Hand-over note after the visit to a supplier of floor-preparation machines

The customer sells and hires machines to contractors who grind and polish concrete, stone and terrazzo. They want a remote-controlled planetary floor grinder, so that the operator walks clear of dust and noise. They expect to take 300 a year. Their hire crews handle machines roughly and have no lifting gear on site.

What it must do:
- Nominal working width 680 mm; 11 kW of grinding power.
- Up to 300 kg on the tools, and at least 50 kg less for finishing, changed on site without tools.
- Tools turning at 700 rpm or more over the floor at top speed.
- Tools flat on the floor when it rises or falls 20 mm between tools and wheels.
- Travel at 20 m/min or more. It must also drive without mains, and up a ramp of 1 in 10.
- Two people must be able to reach the tools and change them on site.
- Dry and wet work, with at least 18 litres of water on board.
- Emergency stop or loss of radio stops everything. One fault must not defeat this, and it must not restart by itself.

What it must fit:
- Site supply of 380 V three-phase, through a 32 A CEE connector.
- The contractor's dust extractor, by 63 mm hose.
- The customer's diamond shoes: steel-backed, 20 mm high, each located by three 6 mm pins that stand 4 mm proud, 20 mm from the shoe's centre and 90 degrees apart.
- A clear doorway of 800 mm, and a van space 2.3 m long and 1.3 m high.
- No more than 600 kg with the tank empty.

It works in concrete dust and slurry; electrical equipment to IP54.

We have a general machine shop with sheet-metal work, welding, gear cutting and assembly. Foundries, forges, moulders of plastic and rubber, extruders, heat treaters, electronics firms and drive suppliers are within reach.

---

**Loads that size the machine**

- Tools: 300 kg is 2,940 N, or 735 N a plate. On a bad floor one plate may take it all.
- Motor: 11 kW with 72 N m up to about 1,460 rpm, and less torque above that.
- Wheels: while the machine is being tipped for a tool change they carry everything. With water that is 566 kg, or 2.8 kN a wheel. Two people of 80 kg who put their weight on it to tip it add up to 0.8 kN a wheel.

**Getting 11 kW to the floor**

1. **Four plates, two turning each way.** Plates of 230 mm on an orbit of 224 mm radius sweep 2 × (224 + 115) = 678 mm. Three plates would also fill the width, but two against one leaves about 72 × 2.2 × 0.9 / 3 = 48 N m that always pulls the machine round. Four cancel in pairs.

2. **One motor and gears in an oil-filled drum.** Four small motors would need slip rings for mains current in a wet, dusty drum. A belt on a 60 mm pulley would have to pull 72 / 0.030 = 2.4 kN without slipping, and be tensioned inside a sealed drum. A central gear of 20 teeth shares that force between two idlers. Module 3 gears bring it to 44 teeth at each plate, which gives 72 × 2.2 × 0.9 / 4 = 36 N m a plate.

3. **The same train turns the drum.** A second motor would allow a free choice of drum speed, but adds an inverter and a gearbox. Instead one idler shaft rises through the lid, and its 14-tooth pinion walks round a fixed gear of 142 teeth. The motor turns 1 + 142/14 × 47/20 = 24.8 times per drum turn. At 1,950 rpm the drum makes 79 rpm and the plates 851 rpm in it, so over the floor they make 772 or 929 rpm.

4. **A blocked drum loads the pinion most.** The drum then gets 72 × 24.836 × 0.9 = 1,609 N m, and the teeth carry (1,609 − 72) / 0.1775 = 8.7 kN. The pinion overhangs its upper bearing by 41 mm, which loads that bearing with about 16 kN. A 6206 ball bearing has a static rating of about 11 kN, so the shaft runs in NJ 206 and NJ 205 rollers; the NJ 206 is rated at about 36 kN, against 1.5 × 16 = 24 kN at the motor's peak. The stress at the teeth's roots isn't shown yet. There is no slip clutch; the inverter must limit the torque, but can't hold back the rotor's inertia when the drum jams at speed. Both have to be worked out before release, and may call for a slip clutch.

5. **The drum hangs on two 6017 bearings, 70 mm apart.** All the tool load on one plate, at the estimated 324 kg, gives 3,180 × 0.224 / 0.070 = 10.2 kN on each, against a static rating of about 43 kN. The motor drives through a jaw coupling in the hollow holder; its spider is rated at 160 N m against 108 N m at peak.

**Keeping tools flat and loaded**

6. **The head hinges on the frame, 3 degrees each way.** On a rigid machine, wheels standing 20 mm higher would lift the rear edge of the head by 20 / (555 + 339) × 678 = 15 mm. The rubber cushion over each plate has only 5.5 mm of travel. The hinge takes 555 × tan 3° = 29 mm under both wheels together. It can't tilt sideways, so a dip under one wheel is left to the cushions, which can't take up 20 mm.

7. **Two swinging weights of about 34 kg.** From rear to front their centres, arms included, move about 580 mm, which adds 69 × 580 / 555 = 72 kg to the tools. Fixed ballast would do for heavy work, but could not be taken off for finishing or tipping. Spring plungers lock the weights upright and forward and limit their swing at the rear; rubber buffers carry them at both ends.

8. **Shoes held by magnets.** Each plate has three countersunk pot magnets, and three M6 pins at each for the drive. Screwed shoes would hold too, but each change would mean undoing screws full of slurry. A notch at each place lets a shoe be prised off.

**Driving, moving and tipping**

9. **Two geared wheels, steered by speed difference.** Each gives 100 N m at 30 rpm: 2 × 100 / 0.145 = 1,380 N at 27 m/min. With the head raised on its castor, the ramp needs about 550 N, plus some 170 N of rolling drag. A bearing in the flange outside each side plate carries up to 3.6 × 117 / 45 = 9.4 kN. The gearbox's hollow shaft takes 2.8 × 72 / 45 = 4.5 kN of its permitted 5 kN, but up to 3.6 × 72 / 45 = 5.8 kN for the moments in which two people tip the machine. If the machine grows to 600 kg, it weighs 621 kg with water, or 3.05 kN a wheel, and this becomes (3.05 + 0.8) × 72 / 45 = 6.2 kN. The gearmotors must be of a size that permits this load and kerb shocks, which have yet to be worked out; they may weigh more. The dust hose passes 4 mm from each motor, so longer ones need another place, or the hose another path. A release pin frees each wheel for pushing, and a swing-down castor lifts the head for transport.

10. **Tip it back about its axle.** A hoist is ruled out. With the weights back and the tank empty the tools carry an estimated 252 kg, so tipping starts at 252 × 9.81 × 0.555 = 1,370 N m. With the handle at 30 degrees the grips are 1.65 m from the axle: 830 N, or 415 N a person. A foot bar helps. The machine comes to rest on rubber feet under the handle.

**Dust, water and electrics**

11. **Shroud, skirt and hoses.** A rubber skirt reaches the floor 9 mm outside the plates. Two 50 mm hoses meet in the frame's hollow cross tube and leave by a 63 mm stub. The tank holds about 21 litres and feeds a mist nozzle or the shroud.

12. **A closed cabinet on the frame.** Breaker, fuses and inverter keypad lie behind a hinged door with a gasket. A 24 V, 20 Ah battery feeds the wheel drivers without mains. The emergency stop and the radio's stop relay both open two channels to a safety relay. It drops the mains contactor, the inverter's torque and the two contactors in series that feed the wheels, and needs the start button to return.

13. **Slack where things move.** The motor cable, earth braid and side hoses have slack at the head's hinge, and both looms have a loop at the handle's.

**Making 300 a year**

- Drum body and lid: sand-cast A356 with 1.2 degrees of draft and 3 mm of stock. The body's rib roots are thick, so its mould needs chills and risers.
- Motor hub and weights: sand-cast iron.
- Gears: 16MnCr5, hobbed and case-hardened, with backlash because the teeth are not ground. The fixed gear is induction-hardened 42CrMo4.
- Frame: laser-cut S235, with 15 mm side plates; tabs place the buffer shelves for welding. The hinges of head, handle and castor leg are reamed in line after welding.
- Shroud: rolled walls and a spun top.
- Tank: TIG-welded stainless sheet.
- Cushions: compression-moulded NBR.
- Bought: motor, inverter, geared wheel motors, tyres, bearings, seals, switchgear, battery, pump, hoses.

**Assembly and service**

1. Weld frame, shroud, handle, cabinet and tank.
2. Fit spindles, idlers and input shaft into the drum, then the lid with its pinion.
3. Fit the lower half of the coupling, screw on the holder round it, lower the shroud with hub and fixed gear over it, and tighten the lock nut.
4. Add motor, drive flanges, cushions and plates.
5. Fit weights, cabinet, tank and wheel drives to the frame.
6. Pin in the head; fit hoses, skirt, handle and castor.

In service the skirt unstraps, the drive flanges come off by hand for a seal change, and the dust seal's steel track is replaceable.

**Check against the brief**

- 680 mm nominal: 678 mm swept, 2 mm short. The orbit must grow to 225 mm, or the buyer be asked whether 678 mm will do.
- 11 kW at the motor, 380 V, 32 A inlet: fitted. The current isn't shown: 11 kW alone take 11,000 / (√3 × 380) = 17 A, and losses, harmonics and the charger add to it. It must be worked out from the inverter's data, and a line choke added if it passes 32 A.
- 300 kg on the tools: estimated 324 kg with the weights forward; to be tested. At least 50 kg less: met, 72 kg.
- 700 rpm: met, 772 rpm at the slower pair.
- 20 mm of floor: met with both wheels high or low, 29 mm. With one wheel alone in a dip: missed, as the head can't tilt sideways, and with the wheels 568 mm apart 20 / 568 × 678 = 24 mm across it is far beyond the cushions. It needs a lengthwise hinge too, with just over 2 degrees each way and a pin that locks it for tipping and transport; how steady the frame then stands is to be worked out and tested.
- 20 m/min: met, 27 m/min. Driving without mains: met, 20 Ah / 64 A = 19 minutes even at both drivers' peak. Ramp: enough wheel force; grip and clearance to be tested.
- Tool change by two people: missed, as it isn't safe: possible, but heavy at 415 N each, with no damper or prop. A hand-cranked, self-locking leg at the front must raise the machine and let it down, stopping short of the balance point because it can only push, and a pinned prop must keep it up there. Their mounting has to be worked out, and reach to the tools at that angle tested.
- Wet and dry work, 18 litres: met, about 21 litres.
- Stop functions: met by the circuit. One welded contact would defeat a single contactor in the wheels' supply; of the two in series the other still cuts it, and the safety relay, which watches both, then refuses a restart. The main motor is stopped by both contactor and inverter; to be tested with single faults.
- 63 mm hose and shoe pins: met, with a 63 mm stub and M6 pins 16 − 12 = 4 mm proud, 20 mm from the shoe's centre and 90 degrees apart.
- Rough handling by hire crews: missed at the gearbox shafts, which take up to 5.8 kN when two people tip the machine, against a permitted 5 kN.
- 800 mm doorway: met, 716 mm over the strap's loose end.
- Van: met, 2.07 m long and 1.14 m high, or about 1.2 m over the cable loops, with the handle level and the castor stowed.
- 600 kg: yet to be shown. It is 545 kg without leg, prop, second hinge, larger gearmotors and any slip clutch, which must share the 55 kg still free; their weight has to be worked out.
- IP54: to be tested. Motors, pump, valve, lamps and battery switch must be ordered to it; the model doesn't state their protection yet.
- Weak spots: the tipping effort, the gearbox shaft, which has 10 per cent in hand under the machine's present weight but can be overloaded by kerb shocks and by people on the foot bar, and a drum protected only by the inverter's setting, which holds up release until a jam at speed is worked out.

**Open points, not yet in the model that follows**

- Tipping leg with prop, larger gearmotors: they hold up release, as people could be hurt.
- Lengthwise hinge: it holds up release too, as the floor target is missed.
- Stress at the pinion's teeth and a drum jam at speed, with a slip clutch if they call for it: they hold up release until worked out.
- Plate orbit of 225 mm, unless the buyer accepts 678 mm.

design.py (build123d, millimetres) builds the pieces and their assembly, and ends with product, the parts list, where each made piece names the folder of its shop programs. Its other words: bodies: what moves as one, the first standing still; joins: how the copies of a body hold; joints: a tree, each at 0 in the pose drawn; after: joints that move first; holds_by: the pair that keeps a setting, or hand, or load; stops: copies that meet at the end of a range; couples: gears, screws, belts and cables; rolls: how it runs on the floor; rocks: how it rocks; cables: drawn only; order: each copy with the way it comes from, and how far; show: about six seconds of the product at work; along: threaded on before the wire is fixed; planet: wheels on a carrier; slings: cloth or cord fast to two bodies; yearly: how many are made in a year; spec: the ratings, loads, sizes and flows of such a product; drives: what moves each axis; tools: tool points with their payload. Part 1 of 6:

FILE: design.py
"""Remote-controlled planetary floor grinder: 680 mm, four plates, 11 kW.

Sizes are given as the machine stands at work: x across, y rearward from the head's centre, z up from the floor."""
import math
from copy import deepcopy

from build123d import *


# Tool plates and their cushions
PLATE_Z = 20  # the height of a diamond shoe
PLATE_D, PLATE_T, PLATE_BORE, PLATE_ORBIT = 230, 12, 20, 224
PLATE_TURNS = (63, -39, -13, 34)
BOLT_R, ACCESS_D = 55, 32
MAGNET_R, MAGNET_D, MAGNET_T, MAGNET_TURN, SHOE_PIN_R = 75, 29, 6, 30, 20
POCKET_D = MAGNET_D + 0.6
SLOT_FROM, SLOT_TO, SLOT_WIDE, SLOT_NARROW = 61, 106, 15, 10
NOTCH_R, NOTCH_W, NOTCH_DEPTH = 110, 10.4, 3
CUSHION_D, CUSHION_T, CUSHION_BORE, BUSH_D, COLLAR_D, COLLAR_T = 150, 25, 56, 20, 38, 5.5  # 80 Shore A: a quarter of the tool load takes half of the travel
CUSHION_Z = PLATE_Z + PLATE_T + COLLAR_T
FLANGE_Z = CUSHION_Z + CUSHION_T + COLLAR_T
FLANGE_T, FLANGE_HOLE, FLANGE_BOSS, FLANGE_HUB, END_CAP_D, END_CAP_T = 16, 28, 66, 48, 50, 10

# Drum
DRUM_D, DRUM_Z, DRUM_TURN = 614, 115, 27.5
CAP_D, CAP_Z, CAP_BOLT_R, CAP_BOLT_TURN = 85, 99, 54, 6
OIL_SLOT, OIL_SLOT_DEPTH = (66, 12), 25  # across the cap's bearing seat: its ends let the oil past the sealed bearing, down to the magnet
PLUGS = {20: (253, -45), 12: (134, -15)}  # thread: radius and angle; tipped back with the filler on top, the drum takes 8 litres of 85W-140 up to the level plug
BREATHER_AT, BREATHER_WELL, BREATHER_H = (115, 240), 28, 5  # near the axis, where the turning oil leaves air; it is sunk flush into the lid, 6 under the fixed gear
DRUM_WALL, DRUM_FLOOR, CAST_STOCK, DRAFT = 10, 14, 3, 1.2
CHILL_D, RIB_RISER_D = 40, 50  # in the drum's mould, at the roots of its ribs
SPINDLE_BEARING_Z, LOW_BEARING_Z, GEAR_Z, TOP_BEARING_Z, LID_Z, LID_TOP = 123, 127, 146, 180, 192, 204
CAP_FLANGE_D, HOUSING_D, HOUSING_T, HOUSING_BOLT_R = 124, 120, 12, 46
LID_D, LID_WEB, LID_BOLT_R, LID_BOLTS, DOWEL_TURN = 610, 17, 292, 12, 30
DOWEL_SLOT = (10, 8.04)  # the first dowel places the lid in a reamed hole; the second only clocks it, in this slot, which points at the first and is held to +-0.02 in width
BEARINGS = {6205: (25, 52, 15), 4205: (25, 52, 18), 206: (30, 62, 16), 6207: (35, 72, 17), 6008: (40, 68, 15), 6017: (85, 130, 22)}  # bore, outside, width
PRESS, FLOAT = 0.02, 0.3  # what an N7 seat is under its bearing; the room above each bearing in the lid
JOURNAL = {25: 25.01, 35: 35.01, 40: 40.01, 85: 84.98}  # k5, but g6 on the holder, which slides into its bearings and is clamped by the lock nut
ROLLER_JOURNAL = {25: 25.02, 30: 30.02}  # n5 on the pinion shaft, for its heavy load
SEALS = {"spindle": (48, 62, 8), "input": (40, 55, 6), "pinion": (35, 47, 7)}  # DIN 3760
O_RINGS, SQUEEZED = {"flange": (42, 2.5), "housing": (68, 2), "cap": (80, 2.5)}, 0.8  # ISO 3601: bore and cord; what is left of the cord
HOUSING_RING_Z, CAP_RING_Z = 119, 121

# Gear train
MODULE, FACE, BACKLASH, GEAR_BORE = 3, 30, 0.15, 30
CENTRE_TEETH, PLATE_TEETH, IDLER_TEETH = 20, 44, 47  # the first idlers are plate gears
WALK_MODULE, PINION_TEETH, FIXED_TEETH, PINION_SHIFT = 2.5, 14, 142, 0.3
PINION_Z, PINION_FACE = 209, 39
FIXED_FACE, FIXED_HOLES_R, FIXED_HOLE_D = 40, 135, 50
KEYS = {25: (8, 7, 4, 28), 30: (8, 7, 4, 28), 38: (10, 8, 5, 32)}  # DIN 6885, by shaft: width, height, seat depth, length
FLANGE_KEY_Z, GEAR_KEY_Z, CENTRE_KEY_Z = 88, 163, 159
COUPLING_Z, COUPLING_D, COUPLING_HUB, COUPLING_GAP, COUPLING_JAWS = 211, 65, 35, 20, 4  # a jaw coupling of size 28
COUPLING_KEY_Z = COUPLING_Z + COUPLING_HUB / 2

# Motor hub and shroud
SHROUD_D, SHROUD_Z, SKIRT_T, SKIRT_START, SKIRT_LAP = 696, 80, 5, -72, 14
SHROUD_T, SHROUD_WALL_TOP, SHROUD_FLAT_R, SKIRT_H = 3, 205, 275, 125
SKIRT_RISE, SKIRT_LAP_R, STRAP_Z, STRAP_W = 37, 250, 88, 25
SHROUD_SCREW_TURNS, SHROUD_SCREW_Z = (-17, -92), 140
PORT_TURN, PORT_Z, STUB_D, STUB_WALL, STUB_L, STUB_MITRE, PORT_SLOT = 36, 168, 50, 2, 64, 45, (64, 46)
PORT_LEAN, SIDE_STUB_LEAN = 35, 240  # where the stubs of shroud and frame lean to, from rearward over upward: toward each other
WATER_TURN, WATER_Z, WATER_STUD, WATER_SPOUT = 108, 170, 14, 20  # for wet work
RIB_TURNS, RIB_W, RIB_Z = [22.5 + k * 45 for k in range(8)], 20, (130, 202)
DECK_Z, DECK_T, DECK_D, GEAR_GUARD_D, NIPPLE_AT = 250, 12, 480, 446, (0, -180)
WEAR_RING_BORE, WEAR_RING_D, WEAR_RING_T, WEAR_BOLT_R = 444, 500, 1.5, 242
V_RING_H, SEAL_COLLAR_D = 8, 464  # the dust seal is 10.5 high when free, and works from 6.5 to 9.5
TRACK_Z = LID_TOP + WEAR_RING_T
GEAR_GUARD_Z = TRACK_Z + 2
DECK_TOP = DECK_Z + DECK_T
LUG_TABS, TAB_L, HEAD_EARTH_AT = (-50, 50), 30, (0, 208)
HOLDER_Z, HOLDER_D, HOLDER_BORE, HOLDER_SHOULDER, HOLDER_FLANGE_TOP, HOLDER_BOLT_R, HUB_LOW_Z, HUB_HIGH_Z = 202, 140, 70, 95, 220, 56, 224, 294
HUB_D, HUB_WALL_D, HUB_BOSS_D, HUB_BORE, HUB_FLOOR, HUB_BOLT_R = 294, 248, 160, 120, 14, 98
HUB_JOURNAL, HUB_SEAT, HUB_BEARING_W = BEARINGS[6017]
MOTOR_Z, MOTOR_FLANGE_D, MOTOR_BOLT_R, MOTOR_SPIGOT, MOTOR_SHAFT, MOTOR_FLANGE_T = 346, 300, 132.5, 230, 38, 14  # IEC 132 B5
COWL_D, COWL_Z, MOTOR_H = 242, (370, 450), 492  # above the motor's flange
HOOD_T, HOOD_Z, HOOD_BROW, HOOD_NOSE, HOOD_BACK, HOOD_SKIRT_Z, HOOD_SCREWS_Z = 2, 525, -105, (-135, 415), 120, 385, (400, 435)  # 31 of air is left over the fan's grille
HOOD_VENT, HOOD_VENT_PITCH, HOOD_VENT_AT = (50, 10), (64, 20), (22, 484)

# Wheels and their drives
AXLE_Y, TYRE_D, TYRE_W, TYRE_X, RIM_D, BAND_T = 555, 290, 86, 241, 180, 4
AXLE_Z = TYRE_D / 2
TREAD_PAIRS, TREAD_PITCH, TREAD_DEPTH = 21, 24.5, 4
AXLE_FLANGE, AXLE_FLANGE_T, AXLE_BOLTS, AXLE_SPIGOT = 124, 11, 100, 66
AXLE_X, AXLE_BEARING_X, DISC_X, WEB_X, WEB_T = 140, 203, 244, 257, 36
SPIGOT_X, GEARBOX_PILOT, BORE_CLIP_GROOVE = 192, 51.9, (55, 2.15)  # the flange reaches through the side plate and centres the gearbox; the groove is to DIN 472
DISC_D, DISC_T, RELEASE_R, AXLE_KEYS_X, AXLE_COLLAR = 122, 10, 48, (170, 236), 34
RIM_BORE, RIM_WEB, RIM_BOLT_R = 140, 5, 79
GEARBOX_W, GEARBOX_FEET, ADAPTER_W, DRIVE_MOTOR, DRIVE_MOTOR_AT, DRIVE_MOTOR_BOLTS, DRIVE_FLANGE_T = 66, 12, 20, 90, (550, 202), 74, 12
MOTOR_CASE_SCREWS = [(-26, 6), (26, 6)]  # on the wheel motor's front face: height from its axis, and distance from its flange

# Frame
INNER_X, SIDE_T, BELLY_Z, REAR_Y = 198, 15, 45, 618
OUTER_X = INNER_X + SIDE_T
GUARD_W, GUARD_Y, GUARD_T = 100, 465, 5
REAR_T, REAR_Z, REAR_NOTCH, HOSE_HOLE_Z, HOSE_HOLE_D = 3, 52, (45, 92), 168, 88
REAR_SLOTS, REAR_SLOT_W = (((164, 95), (62, 184)), ((177, 137), (50, 248)), ((172, 196), (98, 261)), ((176, 247), (144, 275))), 16
REAR_SCREWS_Z, LIGHT_BAR_Z, LIGHT_BAR_L = (80, 175, 270, 365), 310, 300
HOSE_D, HOSE_BORE, HOSE_PITCH, HOSE_LOW_Z, HOSE_BEND, SIDE_HOSE_D, SIDE_HOSE_PITCH = 72, 63, 13, 162, 90, 58, 10
DUCT, DUCT_WALL, DUCT_Y, DUCT_Z, DUCT_STUB_L, OUTLET_Y, OUTLET_L = 80, 5, 410, 325, 45, 678, 106
TRAY_Z, TRAY_T, TRAY_FRONT, TRAY_BACK = 400, 6, 180, 722
TRAY_TOP = TRAY_Z + TRAY_T
SIDE_WINDOWS = ([(358, 425), (458, 425), (458, 560), (425, 538)], [(530, 605), (652, 605), (652, 870), (628, 870)])  # they lighten the side plates where little load passes
ARM_Z, ARM_H, BUMPER_Y, BUMPER_T, BUMPER_H, BUMPER_BEND = 285, 100, -254, 15, 90, 24
BUMPER_Z = ARM_Z + (ARM_H - BUMPER_H) / 2
EYES, EYE_D, FOOT_BAR_AT, FOOT_BAR_D = [(-137, 421), (662, 1045)], 34, (748, 452), 33.7  # four eyes for lifting and lashing, and a bar for the foot when tipping
LAMP_X, LAMP_Z, NOZZLE_AT, LANCE_L, BUMPER_STUD, CLIPS, CLIP_RISE = 95, 320, (0, 310), 110, 25, [(-70, 358), (100, 358)], 20

# Hinges: all have one pin, bush and index plunger
PIN_D, PIN_THREAD, PIN_THREAD_L, PIN_RELIEF, PIN_HEX, PIVOT_BUSH_D, GAP = 25, 16, 23, 3.15, 36, 30, 3
PIN_PLAY, AXLE_PLAY, END_PLAY, BUSH_PRESS = 0.2, 0.08, 1, 0.06  # a bush's bore is turned larger by its interference, and closes to size when it is pressed in
STOP_R, STOP_D, LOCK_R, LOCK_PIN, LOCK_STROKE = 50, 10, 85, 12, 12
LOCK_HOLE, OVERRUN = LOCK_PIN + 0.4, 1  # the stops of handle and transport wheel lie a degree beyond the last lock hole
HEAD_PIVOT, HEAD_TILT, HEAD_STOP_R, HEAD_STOP_D = (0, 314), 3, 120, 16  # the head is pinned level for transport and for a tool change
WEIGHT_PIVOT, WEIGHT_FROM, WEIGHT_L, WEIGHT_H, WEIGHT_T, WEIGHT_BOLTS = (570, 490), 130, 360, 240, 56, (180, 240, 350)
WEIGHT_HEEL, WEIGHT_SHOULDER, WEIGHT_DRAFT = (WEIGHT_FROM, 55), (WEIGHT_FROM + 60, WEIGHT_H / 2), 4
WEIGHT_TURNS = (20, 90, 180)  # back for light work and for tipping; upright; forward for the full load. At both ends a buffer carries the weight, so that its plunger is free
WEIGHT_RIDE = 64  # the rear lock is a slot up to this angle: as the machine is tipped, the floor takes the weights and swings them up
GRAB_AT, GRAB_L, GRAB_FOOT = 370, 180, 26
BUFFER_X, BUFFER_R, BUFFER_H, BUFFER_SET, BUFFER_SAG, SHELF_W, SHELF_TAB = 258, 380, 40, 10, 1, 70, 40  # each is screwed up until its weight's lock holes are in line
TRANSPORT_PIVOT, TRANSPORT_L, TRANSPORT_STOW, TRANSPORT_SWING, TRANSPORT_TILT, CASTOR_BOLTS, FOOT_T = (-300, 380), 432, 80, 160, 7, (80, 60), 8
TRANSPORT_STOP_R, TRANSPORT_LUG_NOSE = 42, 63
LEG_W, LEG_H, LEG_WALL, LEG_FROM, LEG_LAP = 80, 40, 3, 120, 70  # a box section between two cheeks, each on a hinge of its own
HANDLE_PIVOT, HANDLE_LOCK_R, HANDLE_LOCK_TURN, HANDLE_STEP, HANDLE_RAISED = (730, 975), 125, 30, 30, 60
LINING_T, FRICTION_SPRING_H = 4, 1.2  # 1300 N on four linings gives 90 N m, more than the handle's own moment

# Handle
HANDLE_W, HANDLE_T, HANDLE_BELOW, HANDLE_ABOVE, HANDLE_FROM, HANDLE_TO = 250, 3, 35, 30, -40, 741
CONSOLE_FOOT, CONSOLE_TOP, CONSOLE_END = (418, HANDLE_ABOVE), (478, 118), (HANDLE_TO, 62)
EAR_L, EAR_H, FLOOR_LIP = 32, 44, 5  # the trough's walls run on past the closed box, and hold the handlebar outside it
CHEEK_L, CHEEK_H, CHEEK_T = 200, 54, 8
HINGE_BAR_D, HANDLEBAR_D, HANDLEBAR_W, HANDLEBAR_LEG, HANDLEBAR_BEND, HANDLEBAR_RISE = 40, 28, 460, 250, 60, 35
HANDLEBAR_Y = HANDLE_TO + HANDLEBAR_D / 2
GRIP_BORE, GRIP_D, GRIP_L = 27.2, 34, 120
HANDLE_FEET, HANDLE_FOOT_D, HANDLE_FOOT_H = [(-90, 725), (90, 725)], 40, 45  # with the handle at 30 or 60 degrees the machine rests on them, and the hands stay 50 or 100 above the floor
HANGER_D, HANGER_W, HANGER_L, HANGER_Z = 10, 110, 150, 30
CLAMP_AT, CLAMP, CLAMP_BOLTS, CLAMP_BORE, CLAMP_PLATE_T = (660, 42), (50, 30, 18), 33, 19, 3  # DIN 3015, size 3, on the left wall: it takes the pull of the mains cable
COVER_RIBS_Y, COVER_RIB = (240, 340), (170, 30, 3)
PANEL, PANEL_T, PANEL_OPENING, PANEL_BOLTS, PANEL_GASKET_T = (232, 240), 2, (194, 196), (216, 222), 4.5  # the panel is screwed down on stops, which leave 3 of the foam
SCREEN_CUTOUT, SCREEN_BOLTS, SCREEN_Y, BUTTON_Y, BUTTON_PITCH = (168, 104), (182, 118), 28, -74, 50
LOOM_HOLES, GROMMET_HOLE, LOOM_D = [(-18, 70), (18, 70)], 20.5, 7

# Cabinet and tank
CABINET_W, CABINET_Y, CABINET_TOP, CABINET_T, CABINET_FLOOR, CABINET_LIP = 376, 350, 990, 2.5, 6, 24
ROOF_Z, EAVES_Y, WINDOW_Z = CABINET_TOP - CABINET_FLOOR, 631, (430, 964)
GASKET_W, GASKET_T, STOP_POST_D, STOP_POST_L = 18, 5, 7.1, 6  # the cabinet's back is screwed down on stops, which leave 3.5 of the foam's 5
GASKET_GAP = STOP_POST_L - CABINET_T
BACK_Y = REAR_Y + GASKET_GAP
DOORWAY_W, DOORWAY_Z, DOOR_LAP, DOOR_T, DOOR_GASKET_W = 300, (496, 900), 18, 3, 10  # the door swings over the outlet stub and the foot bar, and under the handle
DOOR_Y = BACK_Y + CABINET_T + GASKET_GAP
DOOR_HINGE_X, DOOR_HINGE_RISE, DOOR_HINGES_Z, DOOR_SWING = 177, 12, (545, 860), 100.8
KNUCKLE_R, KNUCKLE_T, DOOR_LUG_T, DOOR_LUG_L, DOOR_PIN_D, DOOR_PIN_L, DOOR_WASHER_T = 8, 10, 8, 40, 8, 10, 1.6
DOOR_LOCK_AT, DOOR_LOCK_D, DOOR_LOCK_L, DOOR_LOCK_TURN, CAM_L, CAM_W, CAM_T = (-128, 725), 22, 18, 90, 33, 19, 4
CABINET_SCREWS = [(x, y) for x in (-168, 168) for y in (470, 592)]
GLANDS, TOP_GLAND, INLET_AT, INLET_BOLTS = [(x, 580) for x in (-120, -75, 50, 100)], (0, 575), (-95, 560), 85
INLET_FLANGE, INLET_HOLE, INLET_GASKET_T = 100, 56, 2
INLET_Z = CABINET_TOP + SQUEEZED * INLET_GASKET_T
RADIO_AT, ISOLATOR_AT, MAIN_SWITCH_AT, CLINCH_HOLE = (90, 512), (140, 582), (-15, 495), 6.4
FRAME_EARTH_AT, STRAP_AT, BACK_EARTH_AT, DOOR_EARTH_AT = (-155, 540), (40, 192), (135, 930), (105, 720)
BACK_SCREWS = [*[(x, z) for x in (-175, 175) for z in (485, 635, 785, 935)], *[(x, z) for x in (-80, 80) for z in (WINDOW_Z[0] - 10, WINDOW_Z[1] + 10)]]
FAN_AT, FAN, FAN_DEPTH, FAN_HOLE, FAN_BOLTS = (-42, 600), 180, 65, 172, 152
VENT_AT, VENT, VENT_CUTOUT = (455, 890), 148, 124
BACKPLATE_W, BACKPLATE_Z, BACKPLATE_T, STANDOFF_L = 322, (434, 960), 5, 10
BACKPLATE_Y = CABINET_Y + STANDOFF_L + BACKPLATE_T
BACKPLATE_SCREWS = [(-153, 444), (153, 444), (-153, 845), (153, 920)]
INVERTER_AT, INVERTER_BOLTS = (88, 760), (124, 236)  # with more than 100 of free air above and below
RAILS, RAIL_L, RAIL_BOLTS = ((-71.5, 918), (-76, 497), (-76, 742)), 160, 140  # contactors, supply, fuses
# Rail, place along it, width, height, depth. The breaker and all fuses lie behind the door
RAIL_UNITS = {"Safety relay": (0, -132, 22.5, 84, 110), "Traction contactor": (0, -100, 36, 84, 70), "Second traction contactor": (0, -63.5, 36, 84, 70), "Contactor": (0, -22.5, 45, 84, 92), "Power supply": (1, -100, 86, 125, 128),
              "Battery fuse": (2, -138, 18, 80, 66), "Fuse block": (2, -93.5, 70, 80, 60), "Breaker": (2, -31, 54, 84, 72)}
EARTH_BAR_AT, EARTH_BAR_BOLTS, EARTH_BAR_H, EARTH_AT, LUG_T = (80, 935), 100, 12, (45, 903), 2
BOARD_AT, BOARD, BOARD_BOLTS, BOARD_STANDOFF = (-76, 830), (140, 80), (130, 70), 10
PLUG_Y = 32
BOARD_PLUGS = {"receiver": (-48, PLUG_Y), "relay": (-28, PLUG_Y), "screen": (-8, PLUG_Y), "fan": (10, PLUG_Y), "left driver": (27, PLUG_Y), "inverter": (48, PLUG_Y), "right driver": (-50, -PLUG_Y), "supply": (-32, -PLUG_Y),
               "light bar": (-16, -PLUG_Y), "right lamp": (-4, -PLUG_Y), "left lamp": (8, -PLUG_Y), "pump": (23, -PLUG_Y), "valve": (42, -PLUG_Y)}
DRIVERS_AT, DRIVER_BOLTS = ((-36, 646), (-116, 646)), 80
BATTERY_AT, BATTERY, BATTERY_BOLTS, BATTERY_POSTS = (-55, 470), (166, 150, 120), (130, 64), [(-55, 62), (55, 62)]
TANK_T, TANK_Y, TANK_BACK, TANK_KNEE, TANK_BROW, TANK_TOP = 1.5, 210, CABINET_Y, 720, 262, 850
TANK_SCREWS_X, TANK_FOOT_Y, TANK_LIP_Z, FILLER_AT, FILLER_D, DRAIN_AT, DRAIN_D = 140, 194, 866, (100, 298), 50, (150, 300), 22
PUMP_AT, PUMP_BOLTS, VALVE_AT, VALVE_BOLTS, VALVE_PITCH = (60, 255), (70, 76), (-90, 225), 76, 32

PITCH = {3: 0.5, 4: 0.7, 5: 0.8, 6: 1, 8: 1.25, 10: 1.5, 12: 1.75, 16: 2}
CLEAR = {3: 3.4, 4: 4.5, 5: 5.5, 6: 6.6, 8: 9, 10: 11, 12: 13.5}
FINE, WELD_FIT = 1.5, 0.3  # a fine thread's pitch; the play of a tube in the hole that it is welded into


# Places

def polar(radius, angle, centre=(0, 0)):
    return (centre[0] + radius * math.cos(math.radians(angle)), centre[1] + radius * math.sin(math.radians(angle)))


def ring(radius, count, start=0):
    return [polar(radius, start + k * 360 / count) for k in range(count)]


def corners(width, length, centre=(0, 0)):
    return [(centre[0] + i * width / 2, centre[1] + j * length / 2) for i, j in ((-1, -1), (1, -1), (1, 1), (-1, 1))]


def heading(start, end):
    return math.degrees(math.atan2(end[1] - start[1], end[0] - start[0]))


def between(first, first_distance, second, second_distance, side):
    """The axis of a gear that meshes with two others."""
    span = math.dist(first, second)
    swing = math.degrees(math.acos((first_distance**2 + span**2 - second_distance**2) / (2 * first_distance * span)))
    return polar(first_distance, heading(first, second) + side * swing, first)


def meshed(driver, driver_turn, driver_teeth, axis, teeth):
    """The angle at which a gear's teeth fall into its driver's gaps."""
    line = heading(driver, axis)
    return line + 180 + (180 + (line - driver_turn) * driver_teeth) / teeth


def spindle_turn(mesh_turn, plate_turn):
    """Of all the teeth that can be in mesh, the one that leaves the plate nearest to its angle."""
    return min((mesh_turn + k * 360 / PLATE_TEETH for k in range(PLATE_TEETH)), key=lambda turn: abs((turn + DRUM_TURN - plate_turn + 60) % 120 - 60))


CENTRE = (0, 0)
SPINDLE_AXES = ring(PLATE_ORBIT, 4)
FIRST = between(CENTRE, MODULE * (CENTRE_TEETH + PLATE_TEETH) / 2, SPINDLE_AXES[0], MODULE * PLATE_TEETH, 1)
SECOND = between(FIRST, MODULE * (PLATE_TEETH + IDLER_TEETH) / 2, SPINDLE_AXES[1], MODULE * (PLATE_TEETH + IDLER_TEETH) / 2, -1)
IDLER_AXES = [FIRST, (-FIRST[0], -FIRST[1]), (-SECOND[0], -SECOND[1]), SECOND]  # the last one carries the walking pinion
PINION_TURN = meshed(CENTRE, -DRUM_TURN, FIXED_TEETH, SECOND, PINION_TEETH) + 180
FIRST_TURN = meshed(SECOND, PINION_TURN, IDLER_TEETH, FIRST, PLATE_TEETH)
ROTOR_TURN = meshed(FIRST, FIRST_TURN, PLATE_TEETH, CENTRE, CENTRE_TEETH)
FAR_TURN = meshed(CENTRE, ROTOR_TURN, CENTRE_TEETH, IDLER_AXES[1], PLATE_TEETH)
IDLER_TURNS = [FIRST_TURN, FAR_TURN, meshed(IDLER_AXES[1], FAR_TURN, PLATE_TEETH, IDLER_AXES[2], IDLER_TEETH), PINION_TURN]
IDLERS_TEETH = [PLATE_TEETH, PLATE_TEETH, IDLER_TEETH, IDLER_TEETH]
DRIVEN_BY = (0, 3, 1, 2)  # the idler that drives each spindle
SPINDLE_TURNS = [spindle_turn(meshed(IDLER_AXES[k], IDLER_TURNS[k], IDLERS_TEETH[k], axis, PLATE_TEETH), turn) for k, axis, turn in zip(DRIVEN_BY, SPINDLE_AXES, PLATE_TURNS)]
LID_SCREWS, DOWELS = ring(LID_BOLT_R, LID_BOLTS, 180 / LID_BOLTS), ring(LID_BOLT_R, 2, DOWEL_TURN)
CAP_BOLTS, HOLDER_SCREWS, HUB_SCREWS, MOTOR_BOLTS = ring(CAP_BOLT_R, 8, CAP_BOLT_TURN), ring(HOLDER_BOLT_R, 8), ring(HUB_BOLT_R, 8), ring(MOTOR_BOLT_R, 4, 45)
HOUSING_SCREWS, WEAR_SCREWS = ring(HOUSING_BOLT_R, 6), ring(WEAR_BOLT_R, 8, 22.5)
DRUM_HOUSING_SCREWS = [(x + u, y + v) for x, y in SPINDLE_AXES for u, v in HOUSING_SCREWS]
CONSOLE_SLOPE = heading(CONSOLE_TOP, CONSOLE_END)
PANEL_PLANE = Plane(Location((0, (CONSOLE_TOP[0] + CONSOLE_END[0]) / 2, (CONSOLE_TOP[1] + CONSOLE_END[1]) / 2), (CONSOLE_SLOPE, 0, 0)))
SCREEN_SCREWS = corners(*SCREEN_BOLTS, (0, SCREEN_Y))
PANEL_SCREWS = [(i * PANEL_BOLTS[0] / 2, j * PANEL_BOLTS[1] / 2) for i in (-1, 0, 1) for j in (-1, 0, 1) if i or j]
BUTTONS = [((k - 1.5) * BUTTON_PITCH, BUTTON_Y) for k in range(4)]

# The machine tips back until the round feet under its handle meet the floor.
FOOT_AT = polar(HANDLE_BELOW + HANDLE_FOOT_H - HANDLE_FOOT_D / 2, HANDLE_RAISED - 90, polar(HANDLE_FEET[0][1], HANDLE_RAISED, HANDLE_PIVOT))
TIP = heading((AXLE_Y, AXLE_Z), FOOT_AT) + math.degrees(math.asin((AXLE_Z - HANDLE_FOOT_D / 2) / math.dist((AXLE_Y, AXLE_Z), FOOT_AT)))


# Sketches and features that many pieces share

def outline(points, plane=Plane.XY):
    """A face from corners (x, y) or (x, y, radius)."""
    if sum(a[0] * b[1] - a[1] * b[0] for a, b in zip(points, [*points[1:], points[0]])) < 0:
        points = points[::-1]
    with BuildSketch(plane) as sketch:
        Polygon(*[point[:2] for point in points], align=None)
        for x, y, *radius in points:
            if radius and radius[0]:
                fillet(sketch.vertices().sort_by_distance((x, y, 0))[0], radius[0])
    return sketch.sketch


def half_section(points):
    """Half the section of a round piece, from corners (diameter, z) or (diameter, z, chamfer)."""
    broken = []
    for k, (d, z, *edge) in enumerate(points):
        here = Vector(d / 2, z)
        neighbours = [Vector(point[0] / 2, point[1]) for point in (points[k - 1], points[(k + 1) % len(points)])]
        broken += [here + (other - here).normalized() * edge[0] for other in neighbours] if edge else [here]
    return outline([(point.X, point.Y) for point in broken], Plane.XZ)


def folded(points, thickness, radius, plane=Plane.XY):
    """The section of a bent sheet: points is the line of one face, and the metal lies to the left of it."""
    ways = [(Vector(*b) - Vector(*a)).normalized() for a, b in zip(points, points[1:])]
    near, far = [], []
    for k, point in enumerate(points):
        before, after = ways[max(k - 1, 0)], ways[min(k, len(ways) - 1)]
        turn = before.cross(after).Z
        shift = Vector(-(before + after).Y, (before + after).X) * (thickness / (1 + before.dot(after)))
        radii = (0, 0) if abs(turn) < 1e-9 else (radius + thickness, radius) if turn > 0 else (radius, radius + thickness)
        near.append((*point, radii[0]))
        far.append((point[0] + shift.X, point[1] + shift.Y, radii[1]))
    return outline(near + far[::-1], plane)


def gear_outline(module, teeth, shift=0):
    """Involute teeth of 20 degrees, one of them on +x."""
    pressure, pitch_r = math.radians(20), module * teeth / 2
    base_r, tip_r, root_r = pitch_r * math.cos(pressure), pitch_r + module * (1 + shift), pitch_r - module * (1.25 - shift)
    involute = lambda angle: math.tan(angle) - angle
    half = lambda r: math.degrees((math.pi / 2 + 2 * shift * math.tan(pressure) - BACKLASH / module) / teeth + involute(pressure) - involute(math.acos(min(base_r / r, 1))))
    flank = [root_r + (tip_r - root_r) * share for share in (0, 0.25, 0.62, 1)]
    with BuildLine() as tooth:
        for side in (-1, 1):
            ThreePointArc(*[polar(r, side * half(r)) for r in flank[1:]])
            Line(*[polar(r, side * half(r)) for r in flank[:2]])
        ThreePointArc(polar(tip_r, -half(tip_r)), (tip_r, 0), polar(tip_r, half(tip_r)))
        Line(polar(root_r, half(root_r)), polar(root_r, 360 / teeth - half(root_r)))
    with BuildSketch() as sketch:
        make_face([edge.rotate(Axis.Z, k * 360 / teeth) for k in range(teeth) for edge in tooth.edges()])
    return sketch.sketch


def stop_slot(start, end, radius=STOP_R, screw=STOP_D):
    """The arc about a hinge in which a stop screw runs from one angle to the other, with 0.5 of play on each side."""
    play = math.degrees(0.5 / radius)
    with BuildSketch() as sketch:
        with BuildLine(mode=Mode.PRIVATE):
            arc = CenterArc(CENTRE, radius, start + play, end - start - 2 * play)
        SlotArc(arc, screw + 1)
    return sketch.sketch


def at(points, z=0, down=False):
    """Places on a face that looks up, or down."""
    return Locations(*[Location((x, y, z), (180 * down, 0, 0)) for x, y in points])


class Rod(BasePartObject):
    """A cylinder between two heights."""

    def __init__(self, d, low, high, mode=Mode.ADD):
        super().__init__(Solid.make_cylinder(d / 2, high - low, Plane.XY.offset(low)), mode=mode)


class Block(BasePartObject):
    """A box between two heights, with rounded upright edges."""

    def __init__(self, width, length, low, high, radius=0, centre=CENTRE, mode=Mode.ADD):
        box = Solid.make_box(width, length, high - low, Plane((centre[0] - width / 2, centre[1] - length / 2, low)))
        super().__init__(box.fillet(radius, box.edges().filter_by(Axis.Z)) if radius else box, mode=mode)


class Bore(BasePartObject):
    """A flat-bottomed hole into a face, with a lead-in."""

    def __init__(self, d, depth, lead=0):
        hole = Solid.make_cylinder(d / 2, depth, Plane.XY.offset(-depth))
        super().__init__(hole + Solid.make_cone(d / 2, d / 2 + lead, lead, Plane.XY.offset(-lead)) if lead else hole, mode=Mode.SUBTRACT)


class TappedHole(BasePartObject):
    """A blind thread, drilled three pitches deeper."""

    def __init__(self, d, depth, pitch=None):
        pitch = pitch or PITCH[d]
        drilled = depth + 3 * pitch
        super().__init__(Solid.make_cylinder(d / 2, depth, Plane.XY.offset(-depth)) + Solid.make_cylinder((d - pitch) / 2, drilled, Plane.XY.offset(-drilled)), mode=Mode.SUBTRACT)


class Keyseat(BasePartObject):
    """The seat for a DIN 6885 key on the +x side of a shaft."""

    def __init__(self, shaft, z):
        width, height, depth, length = KEYS[shaft]
        seat = Plane((shaft / 2 - depth, 0, z), x_dir=(0, 0, 1), z_dir=(1, 0, 0)) * Face(Wire.make_rect(length, width))
        solid = Solid.extrude(seat, (height, 0, 0))
        super().__init__(solid.fillet(width / 2 - 0.01, solid.edges().filter_by(Axis.X)), mode=Mode.SUBTRACT)


def keyway_reach(shaft):
    width, height, depth, length = KEYS[shaft]
    return shaft / 2 - depth + height + 0.3


class Keyway(BasePartObject):
    """The way for a DIN 6885 key on the +x side of a bore."""

    def __init__(self, shaft, low, high):
        width = KEYS[shaft][0]
        super().__init__(Solid.make_box(keyway_reach(shaft), width, high - low, Plane((0, -width / 2, low))), mode=Mode.SUBTRACT)


# Head: plates, cushions and spindles

def magnet_turns(hand):
    return [hand * MAGNET_TURN + k * 120 for k in range(3)]


def shoe_pins(hand):
    return [polar(SHOE_PIN_R, turn + side, polar(MAGNET_R, turn)) for turn in magnet_turns(hand) for side in (-90, 0, 90)]


def tool_plate(hand):
    """The working face lies on z = 0. The two hands differ in the side of the bolts on which the magnets sit."""
    with BuildPart() as plate:
        with BuildSketch():
            Circle(PLATE_D / 2)
            Circle(PLATE_BORE / 2, mode=Mode.SUBTRACT)
            with PolarLocations(BOLT_R, 3):
                Circle(ACCESS_D / 2, mode=Mode.SUBTRACT)
            with PolarLocations(0, 3, hand * MAGNET_TURN + 60):
                add(outline([(SLOT_FROM, -SLOT_WIDE / 2, 2), (SLOT_TO, -SLOT_NARROW / 2, 2), (SLOT_TO, SLOT_NARROW / 2, 2), (SLOT_FROM, SLOT_WIDE / 2, 2)]), mode=Mode.SUBTRACT)
        extrude(amount=PLATE_T)
        with BuildSketch():
            with PolarLocations(NOTCH_R + NOTCH_W / 2, 3, hand * MAGNET_TURN):
                SlotCenterToCenter(NOTCH_W, NOTCH_W)
        extrude(amount=NOTCH_DEPTH, mode=Mode.SUBTRACT)
        with at([polar(MAGNET_R, turn) for turn in magnet_turns(hand)], down=True):
            Bore(POCKET_D, MAGNET_T)
            Bore(5, PLATE_T)
        with at(shoe_pins(hand), down=True):
            Bore(6, PLATE_T, 0.8)
        with at(ring(BOLT_R, 3, 60), down=True):
            Bore(12, PLATE_T, 1)
    return plate.part


def make_tool_plate_a():
    return tool_plate(-1)


def make_tool_plate_b():
    return tool_plate(1)


def make_cushion():
    with BuildPart() as cushion:
        revolve(outline([(CUSHION_BORE / 2, 0, 2), (CUSHION_D / 2, 0, 3), (CUSHION_D / 2, CUSHION_T, 3), (CUSHION_BORE / 2, CUSHION_T, 2)], Plane.XZ))
        with PolarLocations(BOLT_R, 6):
            Hole(BUSH_D / 2)
    return cushion.part


def make_cushion_bush():
    with BuildPart() as bush:
        revolve(half_section([(12.5, -COLLAR_T), (COLLAR_D, -COLLAR_T, 0.5), (COLLAR_D, 0), (BUSH_D, 0), (BUSH_D, CUSHION_T, 1), (12.5, CUSHION_T)]))
    return bush.part


def make_drive_flange():
    height, boss_top = SPINDLE_BEARING_Z - FLANGE_Z, DRUM_Z - HOUSING_T - 2 - FLANGE_Z
    with BuildPart() as flange:
        revolve(half_section([(GEAR_BORE, 0, 0.5), (CUSHION_D, 0, 1), (CUSHION_D, FLANGE_T, 1), (FLANGE_BOSS, FLANGE_T), (FLANGE_BOSS, boss_top, 1), (FLANGE_HUB, boss_top), (FLANGE_HUB, height, 1.5), (GEAR_BORE, height, 0.5)]))
        with PolarLocations(BOLT_R, 3):
            Hole(12 / 2)
        with PolarLocations(BOLT_R, 3, 60):
            Hole(FLANGE_HOLE / 2)
        Keyway(GEAR_BORE, 0, height)
    return flange.part


def make_end_cap():  # clamps the drive flange, and closes its keyway against the oil
    bore, cord = O_RINGS["flange"]
    step = END_CAP_T - SQUEEZED * cord
    with BuildPart() as cap:
        revolve(half_section([(13, 0), (END_CAP_D, 0, 0.8), (END_CAP_D, step), (bore + 0.4, step), (bore + 0.4, END_CAP_T, 0.3), (13, END_CAP_T)]))
    return cap.part


def ring_groove(name, bore):
    """The root diameter and width of an O-ring's groove in a plug that fits that bore."""
    cord = O_RINGS[name][1]
    return bore - 2 * SQUEEZED * cord, {2: 2.65, 2.5: 3.15}[cord]


def gear_seat(base):
    """The idler shafts' collar, then the gear seat and upper journal that they share with the spindles, for a shaft that starts at the height base."""
    return [(38, GEAR_Z - base, 0.3), (GEAR_BORE, GEAR_Z - base), (GEAR_BORE, TOP_BEARING_Z - base, 0.5), (JOURNAL[25], TOP_BEARING_Z - base)]


SPINDLE_Z, FLANGE_SEAT = FLANGE_Z + 1, GEAR_BORE - 0.02  # g6: the flange comes off by hand when a seal is changed


def make_spindle():
    journal, collar, top = SPINDLE_BEARING_Z + 1 - SPINDLE_Z, SPINDLE_BEARING_Z + 17 - SPINDLE_Z, TOP_BEARING_Z + 15 - SPINDLE_Z
    with BuildPart() as spindle:
        revolve(half_section([(0, 0), (FLANGE_SEAT, 0, 1), (FLANGE_SEAT, journal), (JOURNAL[35], journal, 1), (JOURNAL[35], collar), (42, collar, 0.5), (42, GEAR_Z - SPINDLE_Z, 0.5), *gear_seat(SPINDLE_Z)[1:], (JOURNAL[25], top, 1), (0, top)]))
        Keyseat(GEAR_BORE, FLANGE_KEY_Z - SPINDLE_Z)
        Keyseat(GEAR_BORE, GEAR_KEY_Z - SPINDLE_Z)
        with at([CENTRE], down=True):
            TappedHole(12, 24)
    return spindle.part


def make_seal_housing():
    top, middle, (root, width) = HOUSING_T + SPINDLE_BEARING_Z - DRUM_Z, HOUSING_T + HOUSING_RING_Z - DRUM_Z, ring_groove("housing", 72)
    with BuildPart() as housing:
        revolve(half_section([(62, 0, 1), (HOUSING_D, 0, 1.5), (HOUSING_D, HOUSING_T, 0.5), (71.9, HOUSING_T), (71.9, middle - width / 2), (root, middle - width / 2), (root, middle + width / 2), (71.9, middle + width / 2),
                              (71.9, top, 0.8), (63, top), (63, HOUSING_T), (56, HOUSING_T), (56, 9), (62, 9)]))
        with at(HOUSING_SCREWS, down=True):
            Bore(11, 6.5)
            Bore(CLEAR[6], HOUSING_T)
    return housing.part


# Head: gears and shafts
# The shafts are cut from quenched and tempered bar, but for the pinion's, which is case-hardened. The teeth are hobbed and hardened but not ground, and have the backlash for it

def drum_gear(teeth):
    height = TOP_BEARING_Z - GEAR_Z
    with BuildPart() as gear:
        extrude(gear_outline(MODULE, teeth), FACE)
        revolve(half_section([(0, FACE), (38, FACE), (38, height, 2.5), (0, height)]))
        with at([CENTRE], down=True):
            Bore(GEAR_BORE, height, 0.8)
        Keyway(GEAR_BORE, 0, height)
    return gear.part


def make_central_gear():
    return drum_gear(CENTRE_TEETH)


def make_plate_gear():
    return drum_gear(PLATE_TEETH)


def make_idler_gear():
    return drum_gear(IDLER_TEETH)


def make_fixed_gear():
    with BuildPart() as gear:
        extrude(gear_outline(WALK_MODULE, FIXED_TEETH, -PINION_SHIFT), FIXED_FACE)
        with at([CENTRE], FIXED_FACE):
            Bore(HUB_BOSS_D, FIXED_FACE, 1)
        with PolarLocations(FIXED_HOLES_R, 12):
            Hole(FIXED_HOLE_D / 2)
        with at(HUB_SCREWS, FIXED_FACE):
            Bore(12, 24)
            Bore(10.2, FIXED_FACE)
    return gear.part


LOW_JOURNAL = [(0, 0), (JOURNAL[25], 0, 1), (JOURNAL[25], 15)]


def make_idler_shaft():
    top = TOP_BEARING_Z + 15 - LOW_BEARING_Z
    with BuildPart() as shaft:
        revolve(half_section([*LOW_JOURNAL, (38, 15, 2.5), *gear_seat(LOW_BEARING_Z), (JOURNAL[25], top, 1), (0, top)]))
        Keyseat(GEAR_BORE, GEAR_KEY_Z - LOW_BEARING_Z)
    return shaft.part


def make_pinion_shaft():
    """The whole of the drum's torque passes through the walking pinion, so its teeth are cut on the shaft. Sleeve, gear and bearings go on from the other end."""
    journal, teeth = TOP_BEARING_Z - LOW_BEARING_Z, PINION_Z - LOW_BEARING_Z
    with BuildPart() as shaft:
        revolve(half_section([(0, 0), (ROLLER_JOURNAL[25], 0, 1), (ROLLER_JOURNAL[25], 15), (GEAR_BORE, 15, 1), (GEAR_BORE, journal), (ROLLER_JOURNAL[30], journal), (ROLLER_JOURNAL[30], teeth), (0, teeth)]))
        with BuildSketch(Plane.XY.offset(teeth)):
            add(gear_outline(WALK_MODULE, PINION_TEETH, PINION_SHIFT))
        extrude(amount=PINION_FACE)
        Keyseat(GEAR_BORE, CENTRE_KEY_Z - LOW_BEARING_Z)
    return shaft.part


def make_grease_plate():
    """It turns with the pinion shaft, and keeps the grease in the roller bearing above it."""
    height = TOP_BEARING_Z - GEAR_Z - FACE
    with BuildPart() as plate:
        revolve(half_section([(GEAR_BORE + 0.1, 0), (70, 0), (70, height - 0.5, 0.5), (38, height - 0.5), (38, height), (GEAR_BORE + 0.1, height, 0.3)]))
    return plate.part


def make_input_shaft():
    collar, journal, seat, top = (z - LOW_BEARING_Z for z in (GEAR_Z + FACE, TOP_BEARING_Z, COUPLING_Z, COUPLING_Z + COUPLING_HUB))
    with BuildPart() as shaft:
        revolve(half_section([*LOW_JOURNAL, (GEAR_BORE, 15, 0.5), (GEAR_BORE, collar), (50, collar, 0.5), (50, journal, 0.2), (JOURNAL[40], journal), (JOURNAL[40], seat, 0.4),
                              (MOTOR_SHAFT, seat), (MOTOR_SHAFT, top, 1), (0, top)]))
        Keyseat(GEAR_BORE, CENTRE_KEY_Z - LOW_BEARING_Z)
        Keyseat(MOTOR_SHAFT, COUPLING_KEY_Z - LOW_BEARING_Z)
    return shaft.part


# Head: drum

def lean(height):
    return height * math.tan(math.radians(DRAFT))


def boss(d, height, hollow=0, depth=0):
    """Half the section of a cast boss that rises from z = 0 out of a fillet, with a cored pocket."""
    r = d / 2
    top = [(hollow / 2, height), (hollow / 2 - 2 * lean(depth), height - depth, 3), (0, height - depth)] if hollow else [(0, height)]
    return outline([(0, -1), (r + 6, -1), (r + 6, 0), (r + 1.5 * lean(height), 0, 4), (r, height), *top], Plane.XZ)


def drum_body_casting():
    """The open side is up, and the mould parts at the underside."""
    r, rim = DRUM_D / 2, LID_Z - DRUM_Z + CAST_STOCK
    idler_top, spindle_top = LOW_BEARING_Z + 15 - DRUM_Z - DRUM_FLOOR, GEAR_Z - 3 - DRUM_Z - DRUM_FLOOR
    with BuildPart() as casting:
        revolve(outline([(CAP_D / 2 - 5, -CAST_STOCK), (r, -CAST_STOCK), (r - lean(rim), rim), (r - DRUM_WALL + lean(rim), rim), (r - DRUM_WALL, DRUM_FLOOR, 5), (CAP_D / 2 - 4, DRUM_FLOOR)], Plane.XZ))
        with at(IDLER_AXES, DRUM_FLOOR):
            add(Solid.revolve(boss(70, idler_top + 2, 44, idler_top).face(), 360, Axis.Z))
        with at(SPINDLE_AXES, DRUM_FLOOR):
            add(Solid.revolve(boss(108, spindle_top, 56, spindle_top - 1).face(), 360, Axis.Z))
        with BuildSketch(Plane.XY.offset(DRUM_FLOOR - 1)):  # ribs for the lid's screws and dowels
            with Locations(*[Rot(0, 0, heading(CENTRE, place)) for place in LID_SCREWS + DOWELS]):
                add(outline([(r - 5, -21), (r - 5, 21), (LID_BOLT_R - 11, 7, 8), (LID_BOLT_R - 11, -7, 8)]))
        extrude(amount=rim - DRUM_FLOOR + 1, taper=DRAFT)
    return casting.part

def make_drum_body():
    rim, seat = LID_Z - DRUM_Z, LOW_BEARING_Z - DRUM_Z
    with BuildPart() as drum:
        add(drum_body_casting())
        split(bisect_by=Plane.XY, keep=Keep.TOP)
        split(bisect_by=Plane.XY.offset(rim), keep=Keep.BOTTOM)
        with at([CENTRE], down=True):
            Bore(CAP_D, rim, 0.5)
        Rod(CAP_FLANGE_D + 2, seat, rim, Mode.SUBTRACT)
        with at([CENTRE], seat):
            Bore(CAP_D, seat, 1)
        with at(IDLER_AXES):
            Rod(80, seat + 15, rim, Mode.SUBTRACT)
        with at(IDLER_AXES, seat + 15):
            Bore(52, 15, 0.8)
            Bore(44, 17)
        with at(SPINDLE_AXES, down=True):
            Bore(72 - PRESS, SPINDLE_BEARING_Z + 17 - DRUM_Z, 0.8)
            Bore(64, 40)
        with at(DRUM_HOUSING_SCREWS, down=True):
            TappedHole(6, 16)
        with at(CAP_BOLTS, down=True):
            Bore(CLEAR[8], seat)
        for thread, place in PLUGS.items():
            with at([polar(*place)], down=True):
                Bore(thread, DRUM_FLOOR + 1)
        with at(LID_SCREWS, rim):
            TappedHole(8, 20)
        with at(DOWELS, rim):
            Bore(8, 12, 0.5)
    return drum.part


def drum_lid_casting():
    """The bosses are up, and the mould parts at the outer face, z = 0. The web carries the head's load from the holder out to the wall."""
    r, joint, reach = LID_D / 2, LID_TOP - LID_Z + CAST_STOCK, LID_TOP - TOP_BEARING_Z + 2
    with BuildPart() as casting:
        revolve(outline([(0, -CAST_STOCK), (r, -CAST_STOCK), (r - lean(joint), joint), (r - 32, joint), (r - 35, LID_WEB), (0, LID_WEB)], Plane.XZ))
        for places, d, hollow in ((IDLER_AXES[:3] + SPINDLE_AXES, 70, 44), ([SECOND], 84, 54)):
            with at(lid_side(places), LID_WEB):
                add(Solid.revolve(boss(d, reach - LID_WEB, hollow, reach - LID_WEB - 2).face(), 360, Axis.Z))
        with at([CENTRE], LID_WEB):
            add(Solid.revolve(boss(134, reach - LID_WEB, 60, reach - LID_WEB - 2).face(), 360, Axis.Z))
    return casting.part


def lid_side(points):
    """Places in the drum, as they lie on the lid when it is turned over."""
    return [(x, -y) for x, y in points]


def make_drum_lid():
    joint, bosses, recess = LID_TOP - LID_Z, LID_TOP - TOP_BEARING_Z, LID_TOP - HOLDER_Z
    with BuildPart() as lid:
        add(drum_lid_casting())
        split(bisect_by=Plane.XY, keep=Keep.TOP)
        split(bisect_by=Plane.XY.offset(bosses), keep=Keep.BOTTOM)
        revolve(half_section([(LID_D - 64, joint), (LID_D + 2, joint), (LID_D + 2, bosses), (LID_D - 64, bosses)]), mode=Mode.SUBTRACT)
        for places, (bore, d, width) in ((IDLER_AXES[:3] + SPINDLE_AXES, BEARINGS[6205]), ([SECOND], BEARINGS[206])):
            with at(lid_side(places), bosses):
                Bore(d, width + FLOAT, 0.8)
                Bore(d - 8, 17)
        with at([CENTRE], bosses):
            Bore(68, 15 + FLOAT, 0.8)
            Bore(60, 16)
        with at([CENTRE], down=True):
            Bore(HOLDER_D, recess)
        with at([CENTRE], recess, down=True):
            Bore(SEALS["input"][1], bosses, 0.5)
        with at(lid_side([SECOND]), down=True):
            Bore(SEALS["pinion"][1], joint, 0.5)
        with at(lid_side([polar(*BREATHER_AT)]), down=True):
            Bore(BREATHER_WELL, BREATHER_H)
            Bore(12, LID_WEB)
        with at(lid_side(WEAR_SCREWS), down=True):
            TappedHole(5, 10)
        with at(HOLDER_SCREWS, recess, down=True):
            TappedHole(8, 15)
        with at(lid_side(LID_SCREWS), joint):
            Bore(CLEAR[8], joint)
        hole, slot = lid_side(DOWELS)
        with at([hole], joint):
            Bore(8, joint, 0.5)
        with BuildSketch():
            with Locations(slot):
                SlotOverall(*DOWEL_SLOT, heading(slot, hole))
        extrude(amount=joint, mode=Mode.SUBTRACT)
        chamfer(lid.edges(Select.LAST).group_by(Axis.Z)[-1], 0.5)
    return lid.part


def make_wear_ring():  # hard-rolled stainless steel: the lip of the dust seal runs on it, and it is changed when it is grooved
    with BuildPart() as track:
        with BuildSketch():
            Circle(WEAR_RING_D / 2)
            Circle(WEAR_RING_BORE / 2, mode=Mode.SUBTRACT)
            with Locations(*WEAR_SCREWS):
                Circle(CLEAR[5] / 2, mode=Mode.SUBTRACT)
        extrude(amount=WEAR_RING_T)
    return track.part


def make_centre_cap():
    seat, middle, plug, (root, width) = LOW_BEARING_Z - CAP_Z, CAP_RING_Z - CAP_Z, CAP_D - 0.05, ring_groove("cap", CAP_D)
    with BuildPart() as cap:
        revolve(half_section([(0, 0), (plug, 0, 2), (plug, middle - width / 2), (root, middle - width / 2), (root, middle + width / 2), (plug, middle + width / 2), (plug, seat), (CAP_FLANGE_D, seat, 0.5),
                              (CAP_FLANGE_D, seat + 15, 1), (52, seat + 15, 0.8), (52, seat), (44, seat), (44, 8), (0, 8)]))
        with BuildSketch(Plane.XY.offset(seat + 15)):
            SlotOverall(*OIL_SLOT, CAP_BOLT_TURN)
        extrude(amount=-OIL_SLOT_DEPTH, mode=Mode.SUBTRACT)
        with at(CAP_BOLTS, seat + 15):
            Bore(8, 15)
    return cap.part


# Head: holder, hub and shroud

HOLDER_NECK = HUB_HIGH_Z + HUB_BEARING_W - 3 - HOLDER_Z


def make_hollow_holder():  # M85 x 2 for a bearing lock nut; the coupling turns in its bore
    flange, shoulder, neck = HOLDER_FLANGE_TOP - HOLDER_Z, HUB_LOW_Z - HOLDER_Z, HOLDER_NECK
    with BuildPart() as holder:
        revolve(half_section([(HOLDER_BORE, 0, 0.5), (HOLDER_D - 0.05, 0, 0.5), (HOLDER_D - 0.05, flange, 1), (HOLDER_SHOULDER, flange), (HOLDER_SHOULDER, shoulder, 0.5), (JOURNAL[85], shoulder), (JOURNAL[85], neck),
                              (HUB_JOURNAL - 3, neck), (HUB_JOURNAL - 3, neck + 4), (HUB_JOURNAL, neck + 4), (HUB_JOURNAL, neck + 21, 1.5), (HOLDER_BORE, neck + 21, 1)]))
        with at(HOLDER_SCREWS, flange):
            Bore(14, 10.5)
            Bore(CLEAR[8], flange)
    return holder.part


def make_bearing_spacer():
    length = HUB_HIGH_Z - HUB_LOW_Z - HUB_BEARING_W
    with BuildPart() as spacer:
        revolve(half_section([(HUB_JOURNAL + 0.2, 0, 1), (HOLDER_SHOULDER, 0, 0.5), (HOLDER_SHOULDER, length, 0.5), (HUB_JOURNAL + 0.2, length, 1)]))
    return spacer.part


def motor_hub_casting():
    """The face that lies on the deck is z = 0, and the mould parts just under it. Four ribs on the wall take the motor's screws."""
    r, low, high, top = HUB_WALL_D / 2, HUB_LOW_Z - DECK_TOP - CAST_STOCK, HUB_HIGH_Z + HUB_BEARING_W - DECK_TOP + CAST_STOCK, MOTOR_Z - DECK_TOP + CAST_STOCK
    wall, pilot, core = MOTOR_SPIGOT / 2 - CAST_STOCK, HUB_BOSS_D / 2 + CAST_STOCK, HUB_BORE / 2 - 4
    with BuildPart() as casting:
        revolve(outline([(core, low), (pilot, low), (pilot + 1, -CAST_STOCK, 3), (r + lean(top), -CAST_STOCK), (r, top), (wall, top), (wall - 2, HUB_FLOOR + 2, 5), (pilot, HUB_FLOOR + 2, 5), (pilot - 2, high), (core + 1, high), (core - 1, -CAST_STOCK)], Plane.XZ))
        with BuildSketch(Plane.XY.offset(-CAST_STOCK)):
            with Locations(*[Rot(0, 0, heading(CENTRE, place)) for place in MOTOR_BOLTS]):
                add(outline([(wall + 2, -34), (HUB_D / 2 + lean(top), -12, 10), (HUB_D / 2 + lean(top), 12, 10), (wall + 2, 34)]))
        extrude(amount=top + CAST_STOCK, taper=DRAFT)
    return casting.part


MOTOR_REGISTER = MOTOR_SPIGOT + 0.05


def make_motor_hub():
    low, high, top = HUB_LOW_Z - DECK_TOP, HUB_HIGH_Z + HUB_BEARING_W - DECK_TOP, MOTOR_Z - DECK_TOP
    with BuildPart() as hub:
        add(motor_hub_casting())
        revolve(half_section([(0, low - 5), (320, low - 5), (320, 0), (HUB_BOSS_D - 0.2, 0), (HUB_BOSS_D - 0.2, low, 0.8), (0, low)]), mode=Mode.SUBTRACT)
        split(bisect_by=Plane.XY.offset(top), keep=Keep.BOTTOM)
        Rod(HUB_BOSS_D + 20, high, top, Mode.SUBTRACT)
        with at([CENTRE], top):
            Bore(MOTOR_REGISTER, 6, 0.8)
        with at([CENTRE], high):
            Bore(HUB_SEAT - PRESS, HUB_BEARING_W, 0.8)
            Bore(HUB_BORE, high - low)
        with at([CENTRE], low, down=True):
            Bore(HUB_SEAT - PRESS, HUB_BEARING_W, 0.8)
        with at(HUB_SCREWS):
            Rod(24, HUB_FLOOR, top, Mode.SUBTRACT)
            Hole(CLEAR[12] / 2)
        with at(MOTOR_BOLTS, top):
            TappedHole(12, 24)
    return hub.part
